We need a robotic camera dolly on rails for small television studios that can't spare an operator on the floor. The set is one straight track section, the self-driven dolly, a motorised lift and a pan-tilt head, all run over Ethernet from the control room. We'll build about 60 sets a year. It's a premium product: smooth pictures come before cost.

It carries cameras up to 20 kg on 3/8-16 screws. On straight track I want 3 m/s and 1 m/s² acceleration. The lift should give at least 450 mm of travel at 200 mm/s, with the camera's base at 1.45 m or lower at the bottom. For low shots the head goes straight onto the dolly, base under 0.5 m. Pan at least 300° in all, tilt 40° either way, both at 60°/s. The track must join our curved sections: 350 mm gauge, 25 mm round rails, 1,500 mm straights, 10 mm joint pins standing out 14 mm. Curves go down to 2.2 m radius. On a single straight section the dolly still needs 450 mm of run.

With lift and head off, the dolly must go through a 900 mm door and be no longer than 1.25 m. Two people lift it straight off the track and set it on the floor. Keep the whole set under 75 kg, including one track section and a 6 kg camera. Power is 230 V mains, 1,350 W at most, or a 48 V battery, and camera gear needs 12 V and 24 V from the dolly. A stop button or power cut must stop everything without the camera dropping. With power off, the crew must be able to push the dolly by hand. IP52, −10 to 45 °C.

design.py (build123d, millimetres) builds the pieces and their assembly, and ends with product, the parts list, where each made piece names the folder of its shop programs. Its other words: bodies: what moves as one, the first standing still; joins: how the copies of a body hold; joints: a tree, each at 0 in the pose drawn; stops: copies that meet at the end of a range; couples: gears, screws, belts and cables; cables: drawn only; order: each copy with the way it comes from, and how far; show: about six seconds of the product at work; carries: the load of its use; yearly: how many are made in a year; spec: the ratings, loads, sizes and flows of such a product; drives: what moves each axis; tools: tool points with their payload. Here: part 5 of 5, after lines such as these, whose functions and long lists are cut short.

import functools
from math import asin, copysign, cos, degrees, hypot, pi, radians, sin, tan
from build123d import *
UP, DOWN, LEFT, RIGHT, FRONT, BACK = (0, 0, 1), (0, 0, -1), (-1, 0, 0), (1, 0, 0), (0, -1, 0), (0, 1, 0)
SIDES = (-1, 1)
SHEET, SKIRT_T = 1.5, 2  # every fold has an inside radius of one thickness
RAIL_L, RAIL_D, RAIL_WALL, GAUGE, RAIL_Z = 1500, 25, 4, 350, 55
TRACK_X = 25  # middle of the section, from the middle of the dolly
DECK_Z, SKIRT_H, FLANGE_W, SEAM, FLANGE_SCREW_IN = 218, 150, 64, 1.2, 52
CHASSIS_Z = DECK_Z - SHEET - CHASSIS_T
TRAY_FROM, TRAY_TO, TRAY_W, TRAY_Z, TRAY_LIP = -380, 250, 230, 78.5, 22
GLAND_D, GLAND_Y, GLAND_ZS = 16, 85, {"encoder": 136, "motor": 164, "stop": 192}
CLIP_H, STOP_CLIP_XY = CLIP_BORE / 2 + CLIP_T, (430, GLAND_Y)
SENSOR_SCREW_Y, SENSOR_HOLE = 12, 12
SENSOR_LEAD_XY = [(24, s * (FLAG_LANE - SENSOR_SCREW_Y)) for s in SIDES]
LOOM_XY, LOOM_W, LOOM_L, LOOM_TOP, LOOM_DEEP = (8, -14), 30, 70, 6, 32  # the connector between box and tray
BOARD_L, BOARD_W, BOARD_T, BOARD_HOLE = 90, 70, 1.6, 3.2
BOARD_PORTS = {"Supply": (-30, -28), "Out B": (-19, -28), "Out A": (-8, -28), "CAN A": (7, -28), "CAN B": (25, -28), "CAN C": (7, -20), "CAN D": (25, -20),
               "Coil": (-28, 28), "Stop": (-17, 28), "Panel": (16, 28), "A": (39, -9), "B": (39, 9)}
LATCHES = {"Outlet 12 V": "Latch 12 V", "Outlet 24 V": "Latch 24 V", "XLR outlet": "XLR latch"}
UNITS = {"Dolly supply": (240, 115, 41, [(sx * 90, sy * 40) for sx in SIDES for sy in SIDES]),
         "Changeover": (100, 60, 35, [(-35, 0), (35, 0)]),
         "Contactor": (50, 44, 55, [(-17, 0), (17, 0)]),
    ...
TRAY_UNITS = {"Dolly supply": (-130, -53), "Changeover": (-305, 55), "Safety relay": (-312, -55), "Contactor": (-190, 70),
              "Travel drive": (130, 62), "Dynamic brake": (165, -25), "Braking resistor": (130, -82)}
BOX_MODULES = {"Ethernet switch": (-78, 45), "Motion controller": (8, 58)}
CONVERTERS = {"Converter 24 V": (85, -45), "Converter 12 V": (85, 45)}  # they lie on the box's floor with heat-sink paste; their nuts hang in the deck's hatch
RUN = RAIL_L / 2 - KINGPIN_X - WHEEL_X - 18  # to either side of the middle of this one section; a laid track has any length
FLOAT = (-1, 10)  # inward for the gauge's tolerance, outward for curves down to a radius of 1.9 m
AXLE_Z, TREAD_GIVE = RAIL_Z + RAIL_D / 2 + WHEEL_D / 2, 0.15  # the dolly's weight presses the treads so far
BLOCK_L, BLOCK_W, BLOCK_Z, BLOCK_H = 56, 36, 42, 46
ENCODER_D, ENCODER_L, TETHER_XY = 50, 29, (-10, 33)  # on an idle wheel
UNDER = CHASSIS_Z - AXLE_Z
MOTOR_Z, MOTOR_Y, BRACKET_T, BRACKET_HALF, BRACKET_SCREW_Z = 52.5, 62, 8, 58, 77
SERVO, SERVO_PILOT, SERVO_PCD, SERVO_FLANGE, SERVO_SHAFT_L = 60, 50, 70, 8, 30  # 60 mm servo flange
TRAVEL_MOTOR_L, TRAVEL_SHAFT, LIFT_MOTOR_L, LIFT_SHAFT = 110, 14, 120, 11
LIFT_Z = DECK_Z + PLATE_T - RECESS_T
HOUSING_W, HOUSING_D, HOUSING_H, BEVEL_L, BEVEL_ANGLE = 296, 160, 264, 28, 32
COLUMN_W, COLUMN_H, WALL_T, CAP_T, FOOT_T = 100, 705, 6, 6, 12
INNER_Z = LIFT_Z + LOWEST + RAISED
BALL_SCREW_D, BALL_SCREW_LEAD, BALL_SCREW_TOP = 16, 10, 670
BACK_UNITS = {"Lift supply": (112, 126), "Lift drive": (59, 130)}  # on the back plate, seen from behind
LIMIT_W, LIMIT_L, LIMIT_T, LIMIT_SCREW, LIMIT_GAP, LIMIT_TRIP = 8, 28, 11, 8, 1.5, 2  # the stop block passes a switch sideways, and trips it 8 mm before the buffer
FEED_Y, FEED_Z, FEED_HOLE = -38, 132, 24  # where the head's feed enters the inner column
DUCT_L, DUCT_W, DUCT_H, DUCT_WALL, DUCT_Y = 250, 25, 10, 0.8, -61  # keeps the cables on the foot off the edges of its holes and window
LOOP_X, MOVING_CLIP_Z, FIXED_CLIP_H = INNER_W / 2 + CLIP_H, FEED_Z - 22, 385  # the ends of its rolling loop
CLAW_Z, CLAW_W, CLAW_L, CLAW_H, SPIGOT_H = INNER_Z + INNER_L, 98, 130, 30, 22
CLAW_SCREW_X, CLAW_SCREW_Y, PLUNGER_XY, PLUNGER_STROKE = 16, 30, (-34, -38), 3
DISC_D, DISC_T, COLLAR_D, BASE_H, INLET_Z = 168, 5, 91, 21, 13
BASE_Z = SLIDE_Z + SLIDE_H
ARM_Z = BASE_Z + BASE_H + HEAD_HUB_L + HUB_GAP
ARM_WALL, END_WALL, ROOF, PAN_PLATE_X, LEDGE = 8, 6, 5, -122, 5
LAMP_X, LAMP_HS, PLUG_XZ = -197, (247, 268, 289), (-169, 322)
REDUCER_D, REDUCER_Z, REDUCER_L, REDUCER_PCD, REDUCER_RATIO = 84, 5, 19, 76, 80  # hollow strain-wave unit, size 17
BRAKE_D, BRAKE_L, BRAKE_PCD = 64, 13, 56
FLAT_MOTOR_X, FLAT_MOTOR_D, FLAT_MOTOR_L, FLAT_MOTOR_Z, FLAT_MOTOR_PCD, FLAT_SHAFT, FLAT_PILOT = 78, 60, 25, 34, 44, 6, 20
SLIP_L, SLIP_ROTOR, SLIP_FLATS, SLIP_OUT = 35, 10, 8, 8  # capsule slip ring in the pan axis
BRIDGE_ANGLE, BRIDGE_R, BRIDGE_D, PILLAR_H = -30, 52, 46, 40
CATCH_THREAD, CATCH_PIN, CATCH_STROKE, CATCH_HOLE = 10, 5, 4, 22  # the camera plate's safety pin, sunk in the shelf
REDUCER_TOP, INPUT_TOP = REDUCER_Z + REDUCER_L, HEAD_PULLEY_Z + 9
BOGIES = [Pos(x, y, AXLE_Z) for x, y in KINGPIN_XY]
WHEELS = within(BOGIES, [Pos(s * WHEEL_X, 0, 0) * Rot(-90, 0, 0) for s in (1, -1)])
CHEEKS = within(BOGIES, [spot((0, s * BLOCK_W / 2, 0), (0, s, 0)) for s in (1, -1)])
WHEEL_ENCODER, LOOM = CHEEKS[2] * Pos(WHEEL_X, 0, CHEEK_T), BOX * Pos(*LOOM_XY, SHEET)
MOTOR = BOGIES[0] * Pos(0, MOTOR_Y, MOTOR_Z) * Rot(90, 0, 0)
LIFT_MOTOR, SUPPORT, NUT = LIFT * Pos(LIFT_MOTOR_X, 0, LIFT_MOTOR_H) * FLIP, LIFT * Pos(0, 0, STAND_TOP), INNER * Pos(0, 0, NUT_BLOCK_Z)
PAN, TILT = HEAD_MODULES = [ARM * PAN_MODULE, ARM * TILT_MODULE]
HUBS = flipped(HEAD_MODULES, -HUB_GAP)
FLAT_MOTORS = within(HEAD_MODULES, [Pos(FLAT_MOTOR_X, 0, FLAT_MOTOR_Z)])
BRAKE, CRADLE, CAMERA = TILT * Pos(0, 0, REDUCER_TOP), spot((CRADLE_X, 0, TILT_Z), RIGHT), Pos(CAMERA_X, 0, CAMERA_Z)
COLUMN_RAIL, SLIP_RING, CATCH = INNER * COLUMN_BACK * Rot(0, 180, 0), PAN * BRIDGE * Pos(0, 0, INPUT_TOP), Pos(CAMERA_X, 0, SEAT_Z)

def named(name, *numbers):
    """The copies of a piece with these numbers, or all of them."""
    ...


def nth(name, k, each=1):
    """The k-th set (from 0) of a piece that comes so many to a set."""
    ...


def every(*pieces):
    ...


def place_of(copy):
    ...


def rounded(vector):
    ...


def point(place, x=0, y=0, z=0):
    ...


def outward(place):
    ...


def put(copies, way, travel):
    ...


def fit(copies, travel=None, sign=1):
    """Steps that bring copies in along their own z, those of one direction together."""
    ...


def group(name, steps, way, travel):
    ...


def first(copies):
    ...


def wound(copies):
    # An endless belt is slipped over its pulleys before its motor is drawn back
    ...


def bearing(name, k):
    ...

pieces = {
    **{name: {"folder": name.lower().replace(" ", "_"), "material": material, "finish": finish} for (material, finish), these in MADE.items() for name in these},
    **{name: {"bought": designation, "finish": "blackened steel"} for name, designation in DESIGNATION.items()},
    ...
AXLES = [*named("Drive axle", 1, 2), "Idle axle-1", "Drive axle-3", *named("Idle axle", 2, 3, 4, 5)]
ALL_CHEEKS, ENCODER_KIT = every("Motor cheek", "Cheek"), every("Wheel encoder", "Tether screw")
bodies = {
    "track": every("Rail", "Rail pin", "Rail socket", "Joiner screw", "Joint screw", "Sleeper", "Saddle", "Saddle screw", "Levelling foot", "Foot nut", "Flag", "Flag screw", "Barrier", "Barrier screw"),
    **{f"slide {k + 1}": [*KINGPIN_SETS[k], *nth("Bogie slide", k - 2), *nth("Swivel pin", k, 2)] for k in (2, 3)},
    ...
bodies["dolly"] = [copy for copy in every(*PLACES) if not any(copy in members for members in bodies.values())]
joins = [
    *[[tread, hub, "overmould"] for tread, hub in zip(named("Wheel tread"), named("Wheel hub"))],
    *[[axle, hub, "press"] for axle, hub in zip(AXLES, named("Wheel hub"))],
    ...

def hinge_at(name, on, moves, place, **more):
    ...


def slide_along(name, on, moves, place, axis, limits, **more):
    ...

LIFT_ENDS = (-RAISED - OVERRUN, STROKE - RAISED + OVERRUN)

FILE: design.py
joints = [
    slide_along("travel", "track", "dolly", Pos(0, 0, RAIL_Z), RIGHT, [TRACK_X - RUN, TRACK_X + RUN], lifts_off=True),
    # It is the rail that sets float and swivel, through the wheels' grooves; both stay at 0 on straight track, and a curve swivels the bogies by up to 14 degrees
    *[slide_along(f"float {k + 1}", "dolly", f"slide {k + 1}", BOGIES[k] * Pos(0, 0, UNDER), BACK, list(FLOAT), holds_by="load") for k in (2, 3)],
    *[hinge_at(f"swivel {k + 1}", "dolly" if k < 2 else f"slide {k + 1}", f"bogie {k + 1}", BOGIES[k] * Pos(0, 0, BLOCK_Z + BLOCK_H / 2), slack=True) for k in range(4)],
    *[hinge_at(f"wheel {k + 1}", f"bogie {k // 2 + 1}", f"wheel {k + 1}", WHEELS[k]) for k in range(8)],
    hinge_at("travel rotor", "bogie 1", "travel rotor", MOTOR),
    slide_along("lift", "dolly", "column", NUT, UP, list(LIFT_ENDS)),
    hinge_at("ball screw", "dolly", "ball screw", SUPPORT),
    hinge_at("lift rotor", "dolly", "lift rotor", LIFT_MOTOR),
    hinge_at("pan", "column", "arm", PAN, range=[-170, 170]),
    # Tilt reaches as far as the camera in use allows, so its limits are set in the controller, against the absolute ring
    hinge_at("tilt", "arm", "cradle", TILT, range=[-45, 45]),
    *[hinge_at(f"{axis} {part}", "arm", f"{axis} {part}", places[k]) for k, axis in enumerate(("pan", "tilt")) for part, places in (("input", HEAD_MODULES), ("rotor", FLAT_MOTORS))],
]

couples = [
    *[{"follows": f"wheel {k + 1}", "drive": "travel", "between": [f"Wheel tread-{k + 1}", f"Rail-{k // 4 + 1}"], "friction": True} for k in range(8) if k != 1],
    {"follows": "travel rotor", "drive": "wheel 1", "between": ["Motor pulley-1", "Wheel pulley-1"], "belt": "Travel belt-1"},
    {"follows": "wheel 2", "drive": "travel rotor", "between": ["Wheel pulley-2", "Motor pulley-1"], "belt": "Travel belt-2"},
    # The motor turns the screw and the screw lifts; the couples run the other way, from the axis to its motor
    {"follows": "ball screw", "drive": "lift", "ratio": -360 / BALL_SCREW_LEAD, "between": ["Ball screw-1", "Ball nut-1"], "unit": True},
    {"follows": "lift rotor", "drive": "ball screw", "between": ["Lift motor pulley-1", "Screw pulley-1"], "belt": "Lift belt-1"},
    *[couple for k, (axis, sign) in enumerate((("pan", -1), ("tilt", 1)), 1) for couple in (
        {"follows": f"{axis} input", "drive": axis, "ratio": sign * REDUCER_RATIO, "between": [f"Reducer input-{k}", f"Reducer output-{k}"], "unit": True},
        {"follows": f"{axis} rotor", "drive": f"{axis} input", "between": [f"Head motor pulley-{k}", f"Reducer pulley-{k}"], "belt": f"Head belt-{k}"})],
]


def cheek_steps(k):
    steps = first([ALL_CHEEKS[k]]) + [step for n in (2 * k + 1, 2 * k + 2) for step in put(bearing("Wheel bearing", n), rounded(-Plane(CHEEKS[k]).z_dir), 15)]
    return group(f"cheek {k + 1}", steps, outward(CHEEKS[k]), 45) + fit(nth("Cheek screw", k, 4))


def wheel_steps(k):
    steps = first(nth("Wheel hub", k)) + [{"put": nth("Wheel tread", k), "in_place": "poured"}] + put([AXLES[k]], BACK, 60)  # the tread is injected round the hub
    return group(f"wheel {k + 1}", steps, BACK, 70)


def bogie_steps(k):
    """A sleeve through the block's bore backs the upper inner ring while the kingpin goes in; the lower bearing follows, pressed on both its rings."""
    steps = [*first(nth("Bogie block", k)), *fit(nth("Cheek dowel", k, 4), 15), *put(bearing("Kingpin bearing", 2 * k + 1), UP, 15), *put(nth("Kingpin", k), UP, 55),
             *put(bearing("Kingpin bearing", 2 * k + 2), DOWN, 15), *fit(nth("End washer", k)), *fit(nth("End screw", k)),
             *cheek_steps(2 * k + 1), *wheel_steps(2 * k), *wheel_steps(2 * k + 1), *cheek_steps(2 * k),
             *(put(nth("Kingpin pad", k), UP, 45) if k < 2 else group(f"slide {k + 1}", first(nth("Bogie slide", k - 2)) + put(nth("Swivel pin", k, 2), DOWN, 15), UP, 45))]
    if k == 1:
        steps += put(every("Wheel encoder", "Encoder shaft"), BACK, 35) + fit(named("Tether screw"))
    if k == 0:
        motor = [*first(every("Travel motor", "Travel rotor")), *put(named("Motor pulley"), FRONT, 35), *fit(["Pulley screw-1"]), *put(named("Motor bracket"), FRONT, 45), *fit(nth("Servo screw", 0, 4), 120)]
        steps += [*put(["Wheel pulley-1"], BACK, 35), *put(["Wheel pulley-2"], BACK, 35), *fit(named("Axle set screw")),
                  *group("travel motor", motor, BACK, 60), *wound(named("Travel belt")), *fit(named("Bracket washer")), *fit(named("Bracket screw")),
                  *put(named("Belt guard"), DOWN, 150), *fit(named("Guard screw"))]
    return group(f"bogie {k + 1}", steps, DOWN, 45)


def skirt_steps(name, nuts, way):
    return group(name.lower(), first(named(name)) + fit(named("Lap nut", *nuts)), way, 120)


def end_steps(name, k):
    return group(name.lower(), first(named(name)) + fit(nth("Stop button", k), 40) + fit(nth("Stop button nut", k), 35), UP, 160)


def clip_steps(k):
    return fit(nth("Cable clip", k), 15) + fit(nth("Clip screw", k))


def board_steps(k):
    return [*(fit(nth("Board spacer", k - 1, 4)) if k else []), *fit(nth("Controller board", k), 60), *fit(nth("Board screw", k, 4))]


def module_steps(k):
    """A drive module goes onto its wall from inside, its hub from outside."""
    way = outward(HEAD_MODULES[k])
    reducer = [*first([f"Reducer {part}-{k + 1}" for part in ("case", "output", "input")]),
               *(put(every("Brake magnet", "Brake disc"), way, 30) + fit(named("Brake screw")) if k else []),
               *put(nth("Reducer pulley", k), way, 20), *fit([f"Pulley screw-{4 + k}"])]
    motor = [*first([f"Head motor-{k + 1}", f"Head rotor-{k + 1}"]), *put(nth("Motor mount", k), way, 45), *fit(nth("Head motor screw", k, 2)),
             *put(nth("Head motor pulley", k), way, 20), *fit([f"Pulley screw-{6 + k}"], 30)]
    hub = first(nth("Hub", k)) + fit(nth("Encoder ring", k), 10, -1) + (fit(named("Dust seal"), 15, -1) if k else [])
    return [*put(nth("Read head", k), way, 70), *fit(nth("Read head screw", k)), *group(f"reducer {k + 1}", reducer, way, 80), *fit(nth("Reducer screw", k, 8)),
            *group(f"head motor {k + 1}", motor, way, 70), *wound(nth("Head belt", k)), *fit(nth("Mount washer", k, 4)), *fit(nth("Mount screw", k, 4)), *clip_steps(3 + k),
            *group(f"hub {k + 1}", hub, outward(HUBS[k]), 30), *fit(nth("Hub screw", k, 8))]


TRAY_STEPS = [*first(named("Tray")), *fit(named("Gland"), 20), *fit(named("Gland nut"), 15), *put(named("Sensor grommet"), UP, 15),
              *fit(named("Earth nut")), *fit(["Earth lug-3"]), *fit(["Earth screw-3"]),
              *put(every(*TRAY_UNITS), UP, 135), *fit(named("Unit screw")), *put(named("Optical switch"), DOWN, 20), *fit(named("Switch screw"))]
BOX_STEPS = [*first(named("Box base")), *fit(named("Standoff"), 15, -1), *fit(named("Lid nut")), *fit(named("Converter nut")), *put(every("Loom socket", "Loom plug"), UP, 45), *fit(named("Loom screw")),
             *[step for outlet, latch in LATCHES.items() for step in fit(every(outlet, latch), 15, -1)],
             *fit([*every("Mains outlet", "USB outlet"), "DC inlet-1", "Mains inlet-1", *named("Network socket", 1, 2, 3)], 15, -1), *fit(named("Socket screw")),
             *fit([*named("Lamp", 1, 2), *named("Push button")], 25), *fit(nth("Panel nut", 0, 4), 20),
             *board_steps(0), *fit(every(*BOX_MODULES, *CONVERTERS), 50), *fit(nth("Module screw", 0, 8))]
LID_STEPS = [*first(named("Box lid")), *fit(named("Head socket"), 20), *fit(["Panel nut-5"], 20)]
# The tray is wired on the bench, and its leads end in one plug, which is reached through the hatch in the deck as the control box goes on.
DOLLY_STEPS = [*first(named("Chassis")), *put(nth("Swivel pin", 0, 4), DOWN, 15), *put(every("Leg", "Striker"), DOWN, 20), *fit(every("Leg screw", "Striker screw")), *put(named("Leg foot"), DOWN, 10),
               *put(every("Backing bar", "Holder bar"), DOWN, 20), *fit(named("Bar screw")),
               *group("tray", TRAY_STEPS, DOWN, 180), *fit(named("Tray screw")), *fit(named("Bumper"), 25), *put(named("Deck"), UP, 20),
               *[step for k in range(4) for step in bogie_steps(k)], *fit(named("Cap washer"), 25), *fit(named("Kingpin nut"), 25), *clip_steps(0),
               *skirt_steps("Front skirt", (1, 3), FRONT), *skirt_steps("Rear skirt", (2, 4), BACK), *end_steps("Right skirt", 0), *end_steps("Left skirt", 1),
               *fit(named("Skirt screw")), *fit(named("Lap screw")), *fit(named("Handle"), 20), *fit(named("Handle screw")), *fit(named("Damper"), 20), *fit(named("Damper screw")),
               *put(named("Cable holder"), UP, 70), *fit(named("Holder screw")),
               *group("control box", BOX_STEPS, UP, 50), *fit(named("Box screw")), *fit(["Earth lug-1"]), *fit(["Earth screw-1"]), *group("box lid", LID_STEPS, UP, 60), *fit(named("Lid screw"))]
SCREW_STEPS = [*first(every("Ball screw", "Ball nut")), *put(named("Nut block"), UP, 480), *fit(named("Nut screw"))]
STAND_STEPS = [*first(named("Screw stand")), *put(every("Support housing", "Support races"), UP, 30), *fit(named("Support screw")), *fit(named("Lower buffer"), 20)]
LIFT_MOTOR_STEPS = [*first(every("Lift motor", "Lift rotor")), *put(named("Lift motor pulley"), DOWN, 25), *fit(["Pulley screw-3"]), *put(named("Motor stand"), DOWN, 45), *fit(nth("Servo screw", 1, 4), 130)]
COLUMN_STEPS = [*first(named("Inner column")), *put(named("Carriage", 1, 2), FRONT, 20), *fit(named("Carriage screw"), 130), *put(named("Guide rail"), DOWN, 700),
                *put(named("Nut strip"), DOWN, 700), *put(named("Column rail"), BACK, 20), *fit(named("Rail screw")), *put(named("Carriage", 3, 4), DOWN, 600),
                *put(named("Cleat"), DOWN, 120), *fit(named("Block screw")), *fit(named("Stop block"), 20), *fit(named("Stop screw")),
                *group("ball screw", SCREW_STEPS, DOWN, 560), *fit(named("Cleat washer"), 80), *fit(named("Cleat bolt"), 110),
                *group("screw stand", STAND_STEPS, DOWN, 90), *put(named("Screw pulley"), DOWN, 25), *fit(["Pulley screw-2"], 8), *fit(named("Column grommet"), 15), *clip_steps(2)]
BACK_STEPS = [*first(named("Lift back")), *fit(every(*BACK_UNITS), 30), *fit(named("Back screw")), *board_steps(1), *fit(named("Lift Ethernet switch"), 20), *fit(named("Module screw", 15, 16)),
              *fit([*named("Network socket", 4, 5, 6, 7), "Mains inlet-2", "DC inlet-2"], 15, -1), *fit(named("Lift socket screw")),
              *fit(every("Buffer", "Limit switch"), 20), *fit(named("Buffer screw")), *fit(named("Limit screw")), *fit(named("Lift resistor"), 20), *fit(named("Resistor screw")), *clip_steps(1)]
LIFT_STEPS = [*first(named("Lift foot")), *fit(named("Cable duct")), *fit(["Earth lug-2"]), *fit(["Earth screw-2"]), *fit(named("Lift changeover"), 20), *fit(named("Module screw", 13, 14)),
              *group("column", COLUMN_STEPS, UP, 40),
              *group("lift motor", LIFT_MOTOR_STEPS, UP, 40), *wound(named("Lift belt")), *fit(named("Tension washer")), *fit(named("Tension screw")),
              *put(named("Lift front"), FRONT, 30), *fit(nth("Wall screw", 0, 4)), *fit(named("Guide screw")),
              *group("lift back", BACK_STEPS, BACK, 100), *fit(nth("Wall screw", 1, 4)), *fit(named("Back carriage screw")), *fit(named("Stand washer")), *fit(named("Stand screw")),
              *put(["Lift side-1"], RIGHT, 110), *put(["Lift side-2"], LEFT, 110), *fit(named("Side screw")),
              *group("lift cap", first(named("Lift cap")) + put(named("Brush"), UP, 15), UP, 260), *fit(named("Cap screw")),
              *group("claw", first(named("Claw")) + put(every("Plunger body", "Safety pin"), DOWN, 30), UP, 30),
              *fit(named("Claw screw")), *fit(named("Socket box"), 20), *fit(named("Socket box screw")), *fit(named("Round socket"), 20),
              *group("mounting plate", [*first(named("Mounting plate")), *put(named("Plate handle"), UP, 20), *fit(named("Loop screw"))], DOWN, 60), *fit(named("Lift screw"))]
CRADLE_STEPS = [*first(named("Cradle")), *put(named("Shelf"), RIGHT, 20), *fit(named("Shelf screw")),
                *group("camera clamp", first(named("Camera clamp")) + put(every("Catch body", "Catch pin"), DOWN, 20), UP, 25), *fit(named("Clamp screw"))]
PAN_STEPS = [*first(named("Pan plate")), *module_steps(0), *group("slip ring", first(named("Cable tube")) + put(every("Slip ring", "Slip rotor"), UP, 45), DOWN, 100),
             *fit(named("Bridge spacer"), 50), *fit(named("Cable bridge"), 15), *fit(named("Bridge screw"))]
HEAD_STEPS = [*first(named("Arm")), *module_steps(1), *fit(named("Lamp", 3, 4, 5), 20), *fit(named("Arm plug")), *board_steps(2), *fit(named("Head drive"), 60), *fit(nth("Module screw", 2, 4)),
              *group("pan drive", PAN_STEPS, DOWN, 60), *fit(named("Pan screw")),
              *put(named("Arm cover"), (-1, 0, -1), 40), *fit(named("Cover screw")),
              *put(named("Head base"), DOWN, 20), *fit(named("Base screw")), *fit(named("Head inlet"), 20), *put(named("Slide plate"), DOWN, 20), *fit(named("Slide screw")),
              *group("cradle", CRADLE_STEPS, RIGHT, 30), *fit(named("Cradle screw")), *fit(named("Cradle cap"), 20)]
CAMERA_STEPS = [*first(every("Camera", "Lens glass", "Windscreen")), *put(named("Camera plate"), DOWN, 20), *fit(named("Camera screw"), 35)]
order = [*first(named("Rail")), *fit(named("Rail pin"), 45), *fit(named("Rail socket"), 45), *fit(named("Joiner screw")), *fit(named("Joint screw")), *put(named("Saddle"), DOWN, 20), *put(named("Sleeper"), DOWN, 20),
         *fit(named("Saddle screw")), *put(every("Flag", "Barrier"), UP, 20), *fit(named("Flag screw")), *fit(named("Barrier screw")),
         *[step for k in range(8) for step in group(f"foot {k + 1}", first(nth("Levelling foot", k)) + put(nth("Foot nut", k), UP, 20), DOWN, 15)],
         *group("dolly", DOLLY_STEPS, UP, 80), *group("lift", LIFT_STEPS, UP, 80), *fit(named("Plate screw")),
         {"group": "head", "steps": HEAD_STEPS}, {"put": ["@head"], "from": list(FRONT), "travel": 150, "aside": {"Safety pin-1": [0, 0, -PLUNGER_STROKE]}}, *fit(["Thumb screw-1"], 30),
         {"group": "camera", "steps": CAMERA_STEPS}, {"put": ["@camera"], "from": list(FRONT), "travel": 300, "aside": {"Catch pin-1": [0, 0, -CATCH_STROKE]}}, *fit(["Thumb screw-2"], 30)]


# ---------------------------------------------------------------- cables

def cable(d, *route, finish="black rubber"):
    """A lead through its corners, each rounded; a name in the route is the body that carries the points after it."""
    body, marks, through = "dolly", [], []
    for item in route:
        if isinstance(item, str):
            body = item
        else:
            marks.append((body, Vector(item)))
    legs = [b - a for (_, a), (_, b) in zip(marks, marks[1:])]
    halves = [0] + [tan(radians(a.get_angle(b)) / 2) for a, b in zip(legs, legs[1:])] + [0]
    for k, (body, corner) in enumerate(marks):
        before, after = legs[max(k - 1, 0)].normalized(), legs[min(k, len(legs) - 1)].normalized()
        if halves[k] < 0.01:
            through.append([body, rounded(corner), rounded(after)])
            continue
        r = min(4 * d, *((legs[n].length - 0.5) / (halves[n] + halves[n + 1]) for n in (k - 1, k)))
        middle = corner + (after - before).normalized() * r * (hypot(1, halves[k]) - 1)
        arc = [(corner - before * r * halves[k], before), (middle, (before + after).normalized()), (corner + after * r * halves[k], after)]
        through += [[body, rounded(at), rounded(way)] for at, way in arc]
    return {"d": d, "finish": finish, "through": through}


def lead(copy, x, y, z, out):
    """A lead's end on a piece, and its first corner, so far out along the piece's z."""
    return [point(place_of(copy), x, y, z), point(place_of(copy), x, y, z + out)]


def terminal(name, across, out):
    length, _, height, _ = UNITS[name]
    return lead(name + "-1", length / 2 - 7, across, height - 8, out)


def behind(copy, out, across=0, length=26):
    return lead(copy, across, 0, -length, -out)


def pad(board, port, out, pin=0):
    x, y = BOARD_PORTS[port]
    return lead(f"Controller board-{board}", x + pin, y, BOARD_T, out)


def last(points):
    return points[::-1]


def via_loom(d, column, row, top, bottom, in_box, in_tray, finish="black rubber"):
    """A lead from the control box to the tray: two lengths, which meet at one place of the connector."""
    x, y, z = point(LOOM, 6 * column, 10 * row - 25)
    return [cable(d, *in_box, (x, y, top), (x, y, z + LOOM_TOP), finish=finish), cable(d, (x, y, z - LOOM_DEEP), (x, y, bottom), *in_tray, finish=finish)]

def in_arm(*points):
    return [(x, y, ARM_Z + h) for x, y, h in points]


def across_lift(first_x, y, d, second_x):
    """In the duct on the lift's foot, in front of the screw's stand and under the column."""
    return [(x, y, LIFT_Z + FOOT_T + DUCT_WALL + d / 2 + 0.2) for x in (first_x, second_x)]


def rolling_loop(off, aside=0):
    """Up through the fixed clip, over, and down in a loop that rolls with the lift to the moving clip; then into the inner column. Three leads run side by side."""
    x, rise, arch, feed, y = LOOP_X + aside, HOUSING_D / 2 - WALL_T - CLIP_H + off, LIFT_Z + FIXED_CLIP_H + 35 + off, INNER_Z + FEED_Z + aside, FEED_Y + off
    return [(x, rise, 500), (x, rise, arch), (x, 20 - off, arch), (x, 20 - off, LIFT_Z + FIXED_CLIP_H), "column", (x, 20 - off, feed - 115 + off), (x, y, feed - 115 + off),
            (x, y, feed - 8), (15 + aside, y, feed + 13), (15 + aside, y, CLAW_Z - 120)]


def off_slip_ring(side):
    """From the slip ring's rotor along the bridge, round its pillar and through the clip on the motor's mount, to the foot of the upright."""
    level = ARM_WALL + PILLAR_H + SHEET + 3
    return [point(SLIP_RING, 4.5, side, level - INPUT_TOP), point(PAN, 24, side - 16, level), point(PAN, 41, side - 38, level),
            *[point(place_of("Cable clip-4"), -side, y, CLIP_H) for y in (-13, 45)], *in_arm((-204, 8 - side, 52), (-204, 8 - side, 80))]


# Supply rails
#   Mains, 100-240 V, 10 A: the switched and fused inlet feeds three outlets and the dolly's supply; a lead from the far outlet feeds the lift's supply.
#   Chassis, tray and lift foot each have an earth screw; the coat is masked under the screws of every cover, which bonds it to them.
#   Dolly 48 V, 21 A: from the dolly's supply or its DC inlet (26-48 V), through the changeover and its fuses, to the contactor (11.5 A), the board and both converters (5 A).
#   24 V 6.5 A: from its converter to the 5-pin XLR and the safety relay. 12 V 8.3 A: to the 4-pin XLR (5 A), the motion controller, the Ethernet switch and the USB outlet (5 V, 2 A).
#   The 3-pin XLR passes the DC inlet on, behind a fuse of 10 A. On battery, a lead from there to the lift's DC inlet takes the place of the lift's mains lead.
#   Lift 48 V, 7.3 A: from the lift's supply or its DC inlet, through its changeover, to its drive and board, and through the board's fuse (5 A) and the slip ring to the head's board and both head drives.
#   Without the lift, the head's lead goes into the head socket on the control box, which has the same six cores from the dolly's board.
#   Each board makes 5 V (1 A) and 3.3 V for itself, its sensors and lamps.
# Stop
#   Both contacts of both stop buttons lie in the two 24 V channels of the safety relay. Its instant contacts give RUN1 and RUN2, to the stop port of the dolly's board.
#   Every link lead has five cores: CAN high and low, ground, RUN1 and RUN2. They go by copper alone through each board, the lead to the lift and the slip ring to the two safety inputs of all four drives.
#   The coils of lift brake and tilt brake have no other supply than RUN1, a true 24 V on mains or battery. So a pressed button or a pulled lead takes the torque off lift, pan and tilt, and sets both brakes.
#   The travel drive brakes first; 3 s later the delayed contacts drop the contactor, which cuts its supply, and the dynamic brake, which also drops when the power fails (3.8 m from 3 m/s).
# Loads and inputs
#   Travel motor, 11 A, 33 A peak: travel drive, through the dynamic brake, 4 x 2.5 mm2; its encoder and the wheel encoder: the same drive, screened leads. The resistor: the drive's chopper.
#   Lift motor, 6 A, 18 A peak: lift drive, 4 x 1.5 mm2; its encoder and both limit switches: the same drive; its brake: coil output of the lift's board. Lowering gives back 55 W, which the drive's chopper sends to the lift's resistor.
#   Pan and tilt motors, 2.6 A, 6 A peak, with their encoders: one head drive each, one hybrid lead each. Tilt brake: coil output of the head's board.
#   Optical switches and ring encoders: ports A and B of the dolly's and the head's board. Lamps and buttons: its panel port.
#   The motion controller takes its commands from the Ethernet switch, and runs all boards and drives by CAN; the bus ends in it and in the jumper of the head's board.
#   The lift's own Ethernet switch joins its Ethernet in, its Ethernet out and the camera's socket; it takes 5 V from port B of the lift's board.
#   Every cable but the earth wires and those of lamps and buttons has two cores or more; the adhesive clips along the lift's plates are left out
# Heat: the black tray is the sink of the fanless supply and the drive. At 5 W/m2K its half square metre, with the deck, is 16 K above the room at the mean loss of 40 W, and 30 K at rated load; the lift's housing 12 K.
#   Both converters shed their heat through the floor of the control box into the deck.
RED, GREY, EARTH, ORANGE, GREEN = "#b02020 plastic", "grey plastic", "#9ab52a plastic", "#e07020 plastic", "#3a8a4a plastic"
COMMON_PIN = 6.25  # the ground of the panel port
cables = [
    # control box
    cable(5, *behind("Mains inlet-1", 22, 14), *last(behind("Mains outlet-3", 22, -8))),
    cable(5, *behind("Mains outlet-3", 30, 8), (-345, 70, 261), (-345, -60, 261), *last(behind("Mains outlet-1", 30, -8))),
    cable(5, *behind("Mains outlet-1", 20, 8), *last(behind("Mains outlet-2", 20, -8))),
    cable(2.5, *behind("Mains inlet-1", 14), *last(lead("Earth lug-1", -11, 0, 4, 20)), finish=EARTH),
    cable(4, *lead("Converter 24 V-1", -2, -12, 22, 20.5), (-248, -84, 262), *last(behind("Outlet 24 V-1", 14)), finish=RED),
    cable(4, *lead("Converter 12 V-1", 25, -12, 22, 20.5), (-218, -80, 262), *last(behind("Outlet 12 V-1", 14)), finish=RED),
    cable(3, *lead("Converter 12 V-1", -12, 14, 22, 16.5), *last(lead("Ethernet switch-1", 30, 14, 20, 12)), finish=RED),
    cable(3, *lead("Converter 12 V-1", -12, 4, 22, 16.5), *last(lead("Motion controller-1", 22, -9, 12, 20)), finish=RED),
    cable(3, *lead("Converter 12 V-1", -12, -16, 22, 20.5), (-300, -55, 255), *last(behind("USB outlet-1", 25)), finish=RED),
    *[cable(4, *behind(f"Network socket-{k}", 14), (-262, y, 262), *last(lead("Ethernet switch-1", x, y - 70, 20, 16)), finish=GREY) for k, x, y in ((2, 10, 92), (3, -10, 78))],
    cable(4, *lead("Ethernet switch-1", 30, -4, 20, 14), *last(lead("Motion controller-1", -22, -12, 12, 22)), finish=GREY),
    cable(4, *lead("Motion controller-1", -12, -15, 12, 14), *last(pad(1, "CAN C", 24.4)), finish=GREY),
    cable(4, *behind("Network socket-1", 18), (-296, -50, 250), *last(pad(1, "CAN A", 22)), finish=GREY),
    *[cable(d, *pad(1, port, 30), (-300, -88 + across, 257.6), *last(behind("Head socket-1", 30, across, 9)), finish=finish) for d, port, across, finish in ((4, "Out A", -2.5, RED), (4, "CAN D", 2.5, GREY))],
    *[cable(1.2, *behind(copy, 12, 2 * s, length), (-420 - pin - s, 95, 254 + s), *last(pad(1, "Panel", 26 + s, -pin if s < 0 else COMMON_PIN)), finish=finish) for s, finish in zip(SIDES, (GREY, "black plastic"))
      for copy, length, pin in (("Lamp-1", 12, 6.25), ("Push button-1", 16, -1.25), ("Lamp-2", 12, 3.75), ("Push button-2", 16, -3.75))],
    # from box to tray
    *via_loom(6, 1, 3, 246, 150, [*behind("Mains inlet-1", 36, -10), (-352, 72, 246)], last(terminal("Dolly supply", 45, 37))),
    *via_loom(6, -1, 5, 244, 140, behind("DC inlet-1", 35, 4), last(terminal("Changeover", 11, 33)), RED),
    *via_loom(5, 1, 5, 254, 150, [*behind("XLR outlet-1", 25), (-296, -60, 254)], last(terminal("Changeover", 3, 43)), RED),
    *via_loom(4, -1, 4, 261.5, 133, lead("Converter 12 V-1", -25, 0, 22, 20), last(terminal("Changeover", -4, 26)), RED),
    *via_loom(4, 1, 4, 261.5, 158, lead("Converter 24 V-1", -25, 12, 22, 20), last(terminal("Changeover", -10, 51)), RED),
    *via_loom(5, -1, 3, 257.6, 143, pad(1, "Supply", 30), last(terminal("Changeover", -17, 36)), RED),
    *via_loom(3, -1, 1, 259, 160, lead("Converter 24 V-1", -25, 0, 22, 17.5), last(terminal("Safety relay", 17, 43)), RED),
    *via_loom(3, -1, 0, 251.6, 150, pad(1, "Stop", 24), last(terminal("Safety relay", 10, 33))),
    *via_loom(4, 1, 2, 247.6, 165, pad(1, "CAN B", 20), [(0, -19, 165), *last(terminal("Travel drive", 32, 63))], GREY),
    *[length for k, s, row, z, port, bend in ((1, -1, 0, 172, "A", []), (2, 1, 1, 176, "B", [(-60, -1, 176)]))
      for length in via_loom(3, 1, row, 243, z, pad(1, port, 15.4), [*bend, (*SENSOR_LEAD_XY[k - 1], z), (*SENSOR_LEAD_XY[k - 1], TRAY_Z - 15), point(place_of(f"Optical switch-{k}"), 7, -s * SENSOR_SCREW_Y, -15)], GREY)],
    # under the deck
    cable(2.5, *terminal("Dolly supply", 53, 12), *last(lead("Earth lug-3", -11, 0, 4, 41)), finish=EARTH),
    cable(4, *terminal("Safety relay", -4, 47), (-352, -59, GLAND_ZS["motor"]), (-352, GLAND_Y, GLAND_ZS["motor"]), (-470, GLAND_Y, GLAND_ZS["motor"]), *last(behind("Stop button-2", 24, 0, 32))),
    cable(4, *terminal("Safety relay", -12, 75), (-200, GLAND_Y, GLAND_ZS["stop"]), (300, GLAND_Y, GLAND_ZS["stop"]),
          *[(x, GLAND_Y, CHASSIS_Z - CLIP_H) for x in (390, 450)], (475, 100, 164), *last(behind("Stop button-1", 24, 0, 32))),
    cable(3, *terminal("Safety relay", 3, 25), *last(terminal("Contactor", -17, 15))),
    cable(3, *terminal("Contactor", -10, 55), (60, 60, 182), *last(terminal("Dynamic brake", 18, 70))),
    cable(6, *terminal("Dolly supply", 20, 45), *last(terminal("Changeover", -25, 51)), finish=RED),
    cable(6, *terminal("Changeover", 22, 48), *last(terminal("Contactor", 14, 28)), finish=RED),
    cable(6, *terminal("Contactor", 0, 28), *last(terminal("Travel drive", 20, 53)), finish=RED),
    cable(5, *terminal("Travel drive", 8, 22), (222, 70, 124), (222, -82, 124), *last(terminal("Braking resistor", 0, 32))),
    cable(9, *terminal("Travel drive", -29, 40), *last(terminal("Dynamic brake", 2, 30)), finish=ORANGE),
    # through their glands, and in an S that gives with the bogie's swivel
    *[cable(d, *start, (193, GLAND_Y, z), (312, GLAND_Y, z), "bogie 1", (312, -24, plug), point(MOTOR, -SERVO / 2 - 14, plug - AXLE_Z - MOTOR_Z, 21 - TRAVEL_MOTOR_L), finish=finish)
      for d, start, z, plug, finish in ((9, terminal("Dynamic brake", -14, 52), GLAND_ZS["motor"], 168, ORANGE), (6, terminal("Travel drive", -16, 34), GLAND_ZS["encoder"], 151, GREEN))],
    cable(5, *terminal("Travel drive", -37, 52), (80, 10, 154), (40, -GLAND_Y, GLAND_ZS["motor"]), (-432, -GLAND_Y, GLAND_ZS["motor"]), (-432, -35, GLAND_ZS["motor"]), (-475, -35, GLAND_ZS["motor"]),
          "bogie 2", *[point(WHEEL_ENCODER, 0, y, 20) for y in (GLAND_ZS["motor"] - AXLE_Z, ENCODER_D / 2)], finish=GREEN),
    # mains, link and Ethernet from dolly to lift, along the deck behind it
    *[cable(d, *lead(source, 0, 0, 3 if d > 5 else -sunk, out), (-170, y, DECK_Z + 6), (-60, y, DECK_Z + 6), *last(lead(target, x, 0, -sunk, y + sunk - 74)))
      for d, source, out, y, target, x, sunk in ((7, "Mains outlet-3", 68, 222, "Mains inlet-2", -9, 10), (5, "Network socket-1", 77, 208, "Network socket-6", 0, 12), (5, "Network socket-3", 71, 196, "Network socket-4", 0, 12))],
    # lift
    cable(5, point(place_of("Mains inlet-2"), -23, 0, -10), (120, 64, 248), (-62, 64, 248), (-62, 22, 248), (-92, 22, 300), *last(terminal("Lift supply", -20, 29))),
    cable(2.5, *behind("Mains inlet-2", 11, -14), (110, 40, 290), *last(lead("Earth lug-2", -11, 0, 4, 24)), finish=EARTH),
    cable(5, *terminal("Lift supply", 13, 41), point(place_of("Lift changeover-1"), 15, 0, 20), finish=RED),
    cable(5, *behind("DC inlet-2", 40), (-90, 0, 290), *last(lead("Lift changeover-1", 5, -8, 20, 30)), finish=RED),
    cable(5, *lead("Lift changeover-1", -19, -8, 20, 161), *last(terminal("Lift drive", 9, 26)), finish=RED),
    cable(5, *lead("Lift changeover-1", -14, 8, 20, 25), (-133, -52, 285), *across_lift(-133, -52, 5, 56), *last(pad(2, "Supply", 116.4)), finish=RED),
    cable(7, *terminal("Lift drive", 2, 66), *across_lift(-61, -64, 7, 61), (61, -64, 378), point(LIFT_MOTOR, -37, 17, 14 - LIFT_MOTOR_L), finish=ORANGE),
    cable(5, *terminal("Lift drive", -5, 59.5), *across_lift(-54, -57.5, 5, 63), (63, -57.5, 365), point(LIFT_MOTOR, -35, 17, 27 - LIFT_MOTOR_L), finish=GREEN),
    cable(4, *pad(2, "Coil", 56), (59, 8, 420), point(LIFT_MOTOR, -39, -8, 8 - LIFT_MOTOR_L)),
    cable(4, *terminal("Lift drive", -10, 72.5), *across_lift(-49, -70.5, 4, 111), *last(pad(2, "CAN B", 134.9)), finish=GREY),
    *[cable(4, *behind(f"Network socket-{k}", 14), *last(lead("Lift Ethernet switch-1", x, 10, 14, 26)), finish=GREY) for k, x in ((4, -13), (5, -4))],
    cable(3, *pad(2, "B", 28), (102, 36, 420), (97, 36, 320), *last(lead("Lift Ethernet switch-1", 14, 10, 14, 24)), finish=RED),
    cable(4, *behind("Network socket-6", 14), *last(behind("Network socket-7", 14, 5)), finish=GREY),
    cable(4, *behind("Network socket-7", 14, -5), *last(pad(2, "CAN A", 30)), finish=GREY),
    *[cable(3, *[point(place_of(f"Limit switch-{k}"), x, -LIMIT_L / 2 - down, 5) for x, down in fall], (-40, 69, z), (-40, y, z), (x_end, y, z + 35), (x_end, y, 416), (x_end, 2, 416), finish=GREY)
      for k, fall, z, y, x_end in ((1, [(0, 0), (0, 14)], 305, -14, -50), (2, [(0, 0), (0, 100), (8, 140), (8, 540)], 298, -20, -56))],
    cable(3, point(place_of("Lift drive-1"), 70, 0, 44), (-59, 30, 460), point(place_of("Lift resistor-1"), z=15)),
    cable(5, *pad(2, "Out A", 30), (50, 34, 450), *rolling_loop(-2.4), (-4, -5, CLAW_Z - 70), (-4, -5, CLAW_Z - 31), (-38, -5, CLAW_Z - 31), point(place_of("Round socket-2"), -2, -3, -9), finish=RED),
    cable(3, *pad(2, "CAN C", 36), (54, 32, 456), *rolling_loop(0.6, 3.3), (0, -1, CLAW_Z - 70), (0, -1, CLAW_Z - 26), (-40, -1, CLAW_Z - 26), point(place_of("Round socket-2"), 0, 2, -9), finish=GREY),
    cable(4, *lead("Lift Ethernet switch-1", 5, 10, 14, 25), (40, 40, 440), *rolling_loop(2.4), (10, 3, CLAW_Z - 80), *last(behind("Round socket-1", 54, -3, 9)), finish=GREY),
    # round the head's base to its inlet, and to the slip ring in the hollow pan reducer
    cable(6, "column", *lead("Round socket-2", 0, 0, 0, 76), *last(lead("Head inlet-1", 0, 0, 0, 58))),
    cable(5, "column", point(place_of("Head inlet-1"), z=-9), (0, 0, BASE_Z + INLET_Z), point(SLIP_RING, z=-SLIP_L)),
    cable(4, "arm", *off_slip_ring(-2), *last(pad(3, "Supply", 31.4)), finish=RED),
    cable(3, "arm", *off_slip_ring(2), *last(pad(3, "CAN C", 31.4)), finish=GREY),
    # head
    *[cable(4, "arm", *pad(3, port, 24), *last(lead(f"Head drive-{k}", 8, 0, 14, 20)), finish=RED) for k, port in ((1, "Out A"), (2, "Out B"))],
    *[cable(3, "arm", *pad(3, port, 16), *last(lead(f"Head drive-{k}", 10, y, 14, 12)), finish=GREY) for k, port, y in ((1, "CAN B", 12), (2, "CAN A", 12))],
    cable(4.5, "arm", *lead("Head drive-1", -8, 0, 14, 16), *in_arm((-190, -23, 40), (-150, -10, 20)), point(FLAT_MOTORS[0], FLAT_MOTOR_D / 2, 0, -14), finish=ORANGE),
    cable(4.5, "arm", *lead("Head drive-2", -8, 0, 14, 33), *in_arm((-210, 38, 130)), *last(lead("Head motor-2", 23, -10, 0, 21)), finish=ORANGE),
    cable(3, "arm", *pad(3, "Coil", 36), *[point(place_of("Cable clip-5"), 0, y, CLIP_H) for y in (14, -30)], *last(lead("Brake magnet-1", 4, -27, BRAKE_L, 14))),
    cable(3, "arm", *pad(3, "B", 30), *last(lead("Read head-2", 48, 0, ARM_WALL + 2, 38)), finish=GREY),
    cable(3, "arm", *pad(3, "A", 28), *in_arm((-200, -34, 44), (-120, -30, 44)), *last(lead("Read head-1", 48, 0, ARM_WALL + 2, 34)), finish=GREY),
    *[cable(1.2, "arm", *pad(3, "Panel", 24 + 2 * s, pin if s < 0 else COMMON_PIN), *in_arm((LAMP_X - 2 * s, y, 225)), *last(behind(f"Lamp-{k}", y + 43, -2 * s, 12)), finish=finish)
      for s, finish in zip(SIDES, (GREY, "black plastic")) for k, y, pin in ((3, -32, -1.25), (4, -29, -3.75), (5, -26, -6.25))],
]

product = {
    "name": "Robotic camera dolly on rails",
    "yearly": 60,
    "pieces": pieces,
    "bodies": bodies,
    "joins": joins,
    "joints": joints,
    "couples": couples,
    "stops": [{"joint": "lift", "at": LIFT_ENDS[0], "between": ["Nut block-1", "Lower buffer-1"]}, {"joint": "lift", "at": LIFT_ENDS[1], "between": ["Stop block-1", "Buffer-1"]},
              {"joint": "travel", "at": TRACK_X + RUN, "between": ["Bumper-1", "Barrier-2"]}, {"joint": "travel", "at": TRACK_X - RUN, "between": ["Bumper-2", "Barrier-1"]},
              *[{"joint": f"float {k + 2}", "at": at, "between": [f"Bogie slide-{k}", "Chassis-1"]} for k in (1, 2) for at in FLOAT]],
    "drives": [
        # The travel drive limits its current to 125 N, and eases off when motor and wheel encoder differ; the wheel encoder alone gives the position.
        # Full speed is for straight track, with the end flags a stopping distance before the barriers; curves are taken at 1 m/s, a quarter of what tips the raised 20 kg.
        {"joint": "travel", "by": ["Travel motor-1", "Travel rotor-1"], "rated": 104, "peak": 314, "speed": 3000, "brake": False},  # 1.27 N m x 3.88 x 0.93 at a rolling radius of 43.8; the treads slip at about 160 N, or 128 N toward the driven end with the camera raised
        {"joint": "lift", "by": ["Lift motor-1", "Lift rotor-1"], "rated": 680, "peak": 2000, "speed": 200, "brake": True},  # 0.64 N m x 2 x 0.85 at a lead of 10
        {"joint": "pan", "by": ["Head motor-1", "Head rotor-1"], "rated": 20, "peak": 40, "speed": 60, "brake": False},  # 0.28 N m x 100 x 0.72
        {"joint": "tilt", "by": ["Head motor-2", "Head rotor-2"], "rated": 20, "peak": 40, "speed": 60, "brake": True}],
    "tools": [{"on": "Camera plate-1", "at": point(CAMERA, z=100), "payload_kg": 20}],
    "cables": cables,
    "order": order,
    "show": [{"move": {"travel": -200, "pan": 25}, "seconds": 1.5}, {"move": {"travel": 260, "lift": 350, "pan": -40, "tilt": -20}, "seconds": 3},
             {"move": {"lift": -80, "pan": 30, "tilt": 25, "travel": 100}, "seconds": 2.5}, {"move": {"travel": 0, "lift": 0, "pan": 0, "tilt": 0}, "seconds": 1.5}],
    "carries": [{"on": ["Camera plate-1"], "newtons": 200}],
    "spec": {"grams": 67000, "volts": 230, "watts": 1350, "ip": 52},
}
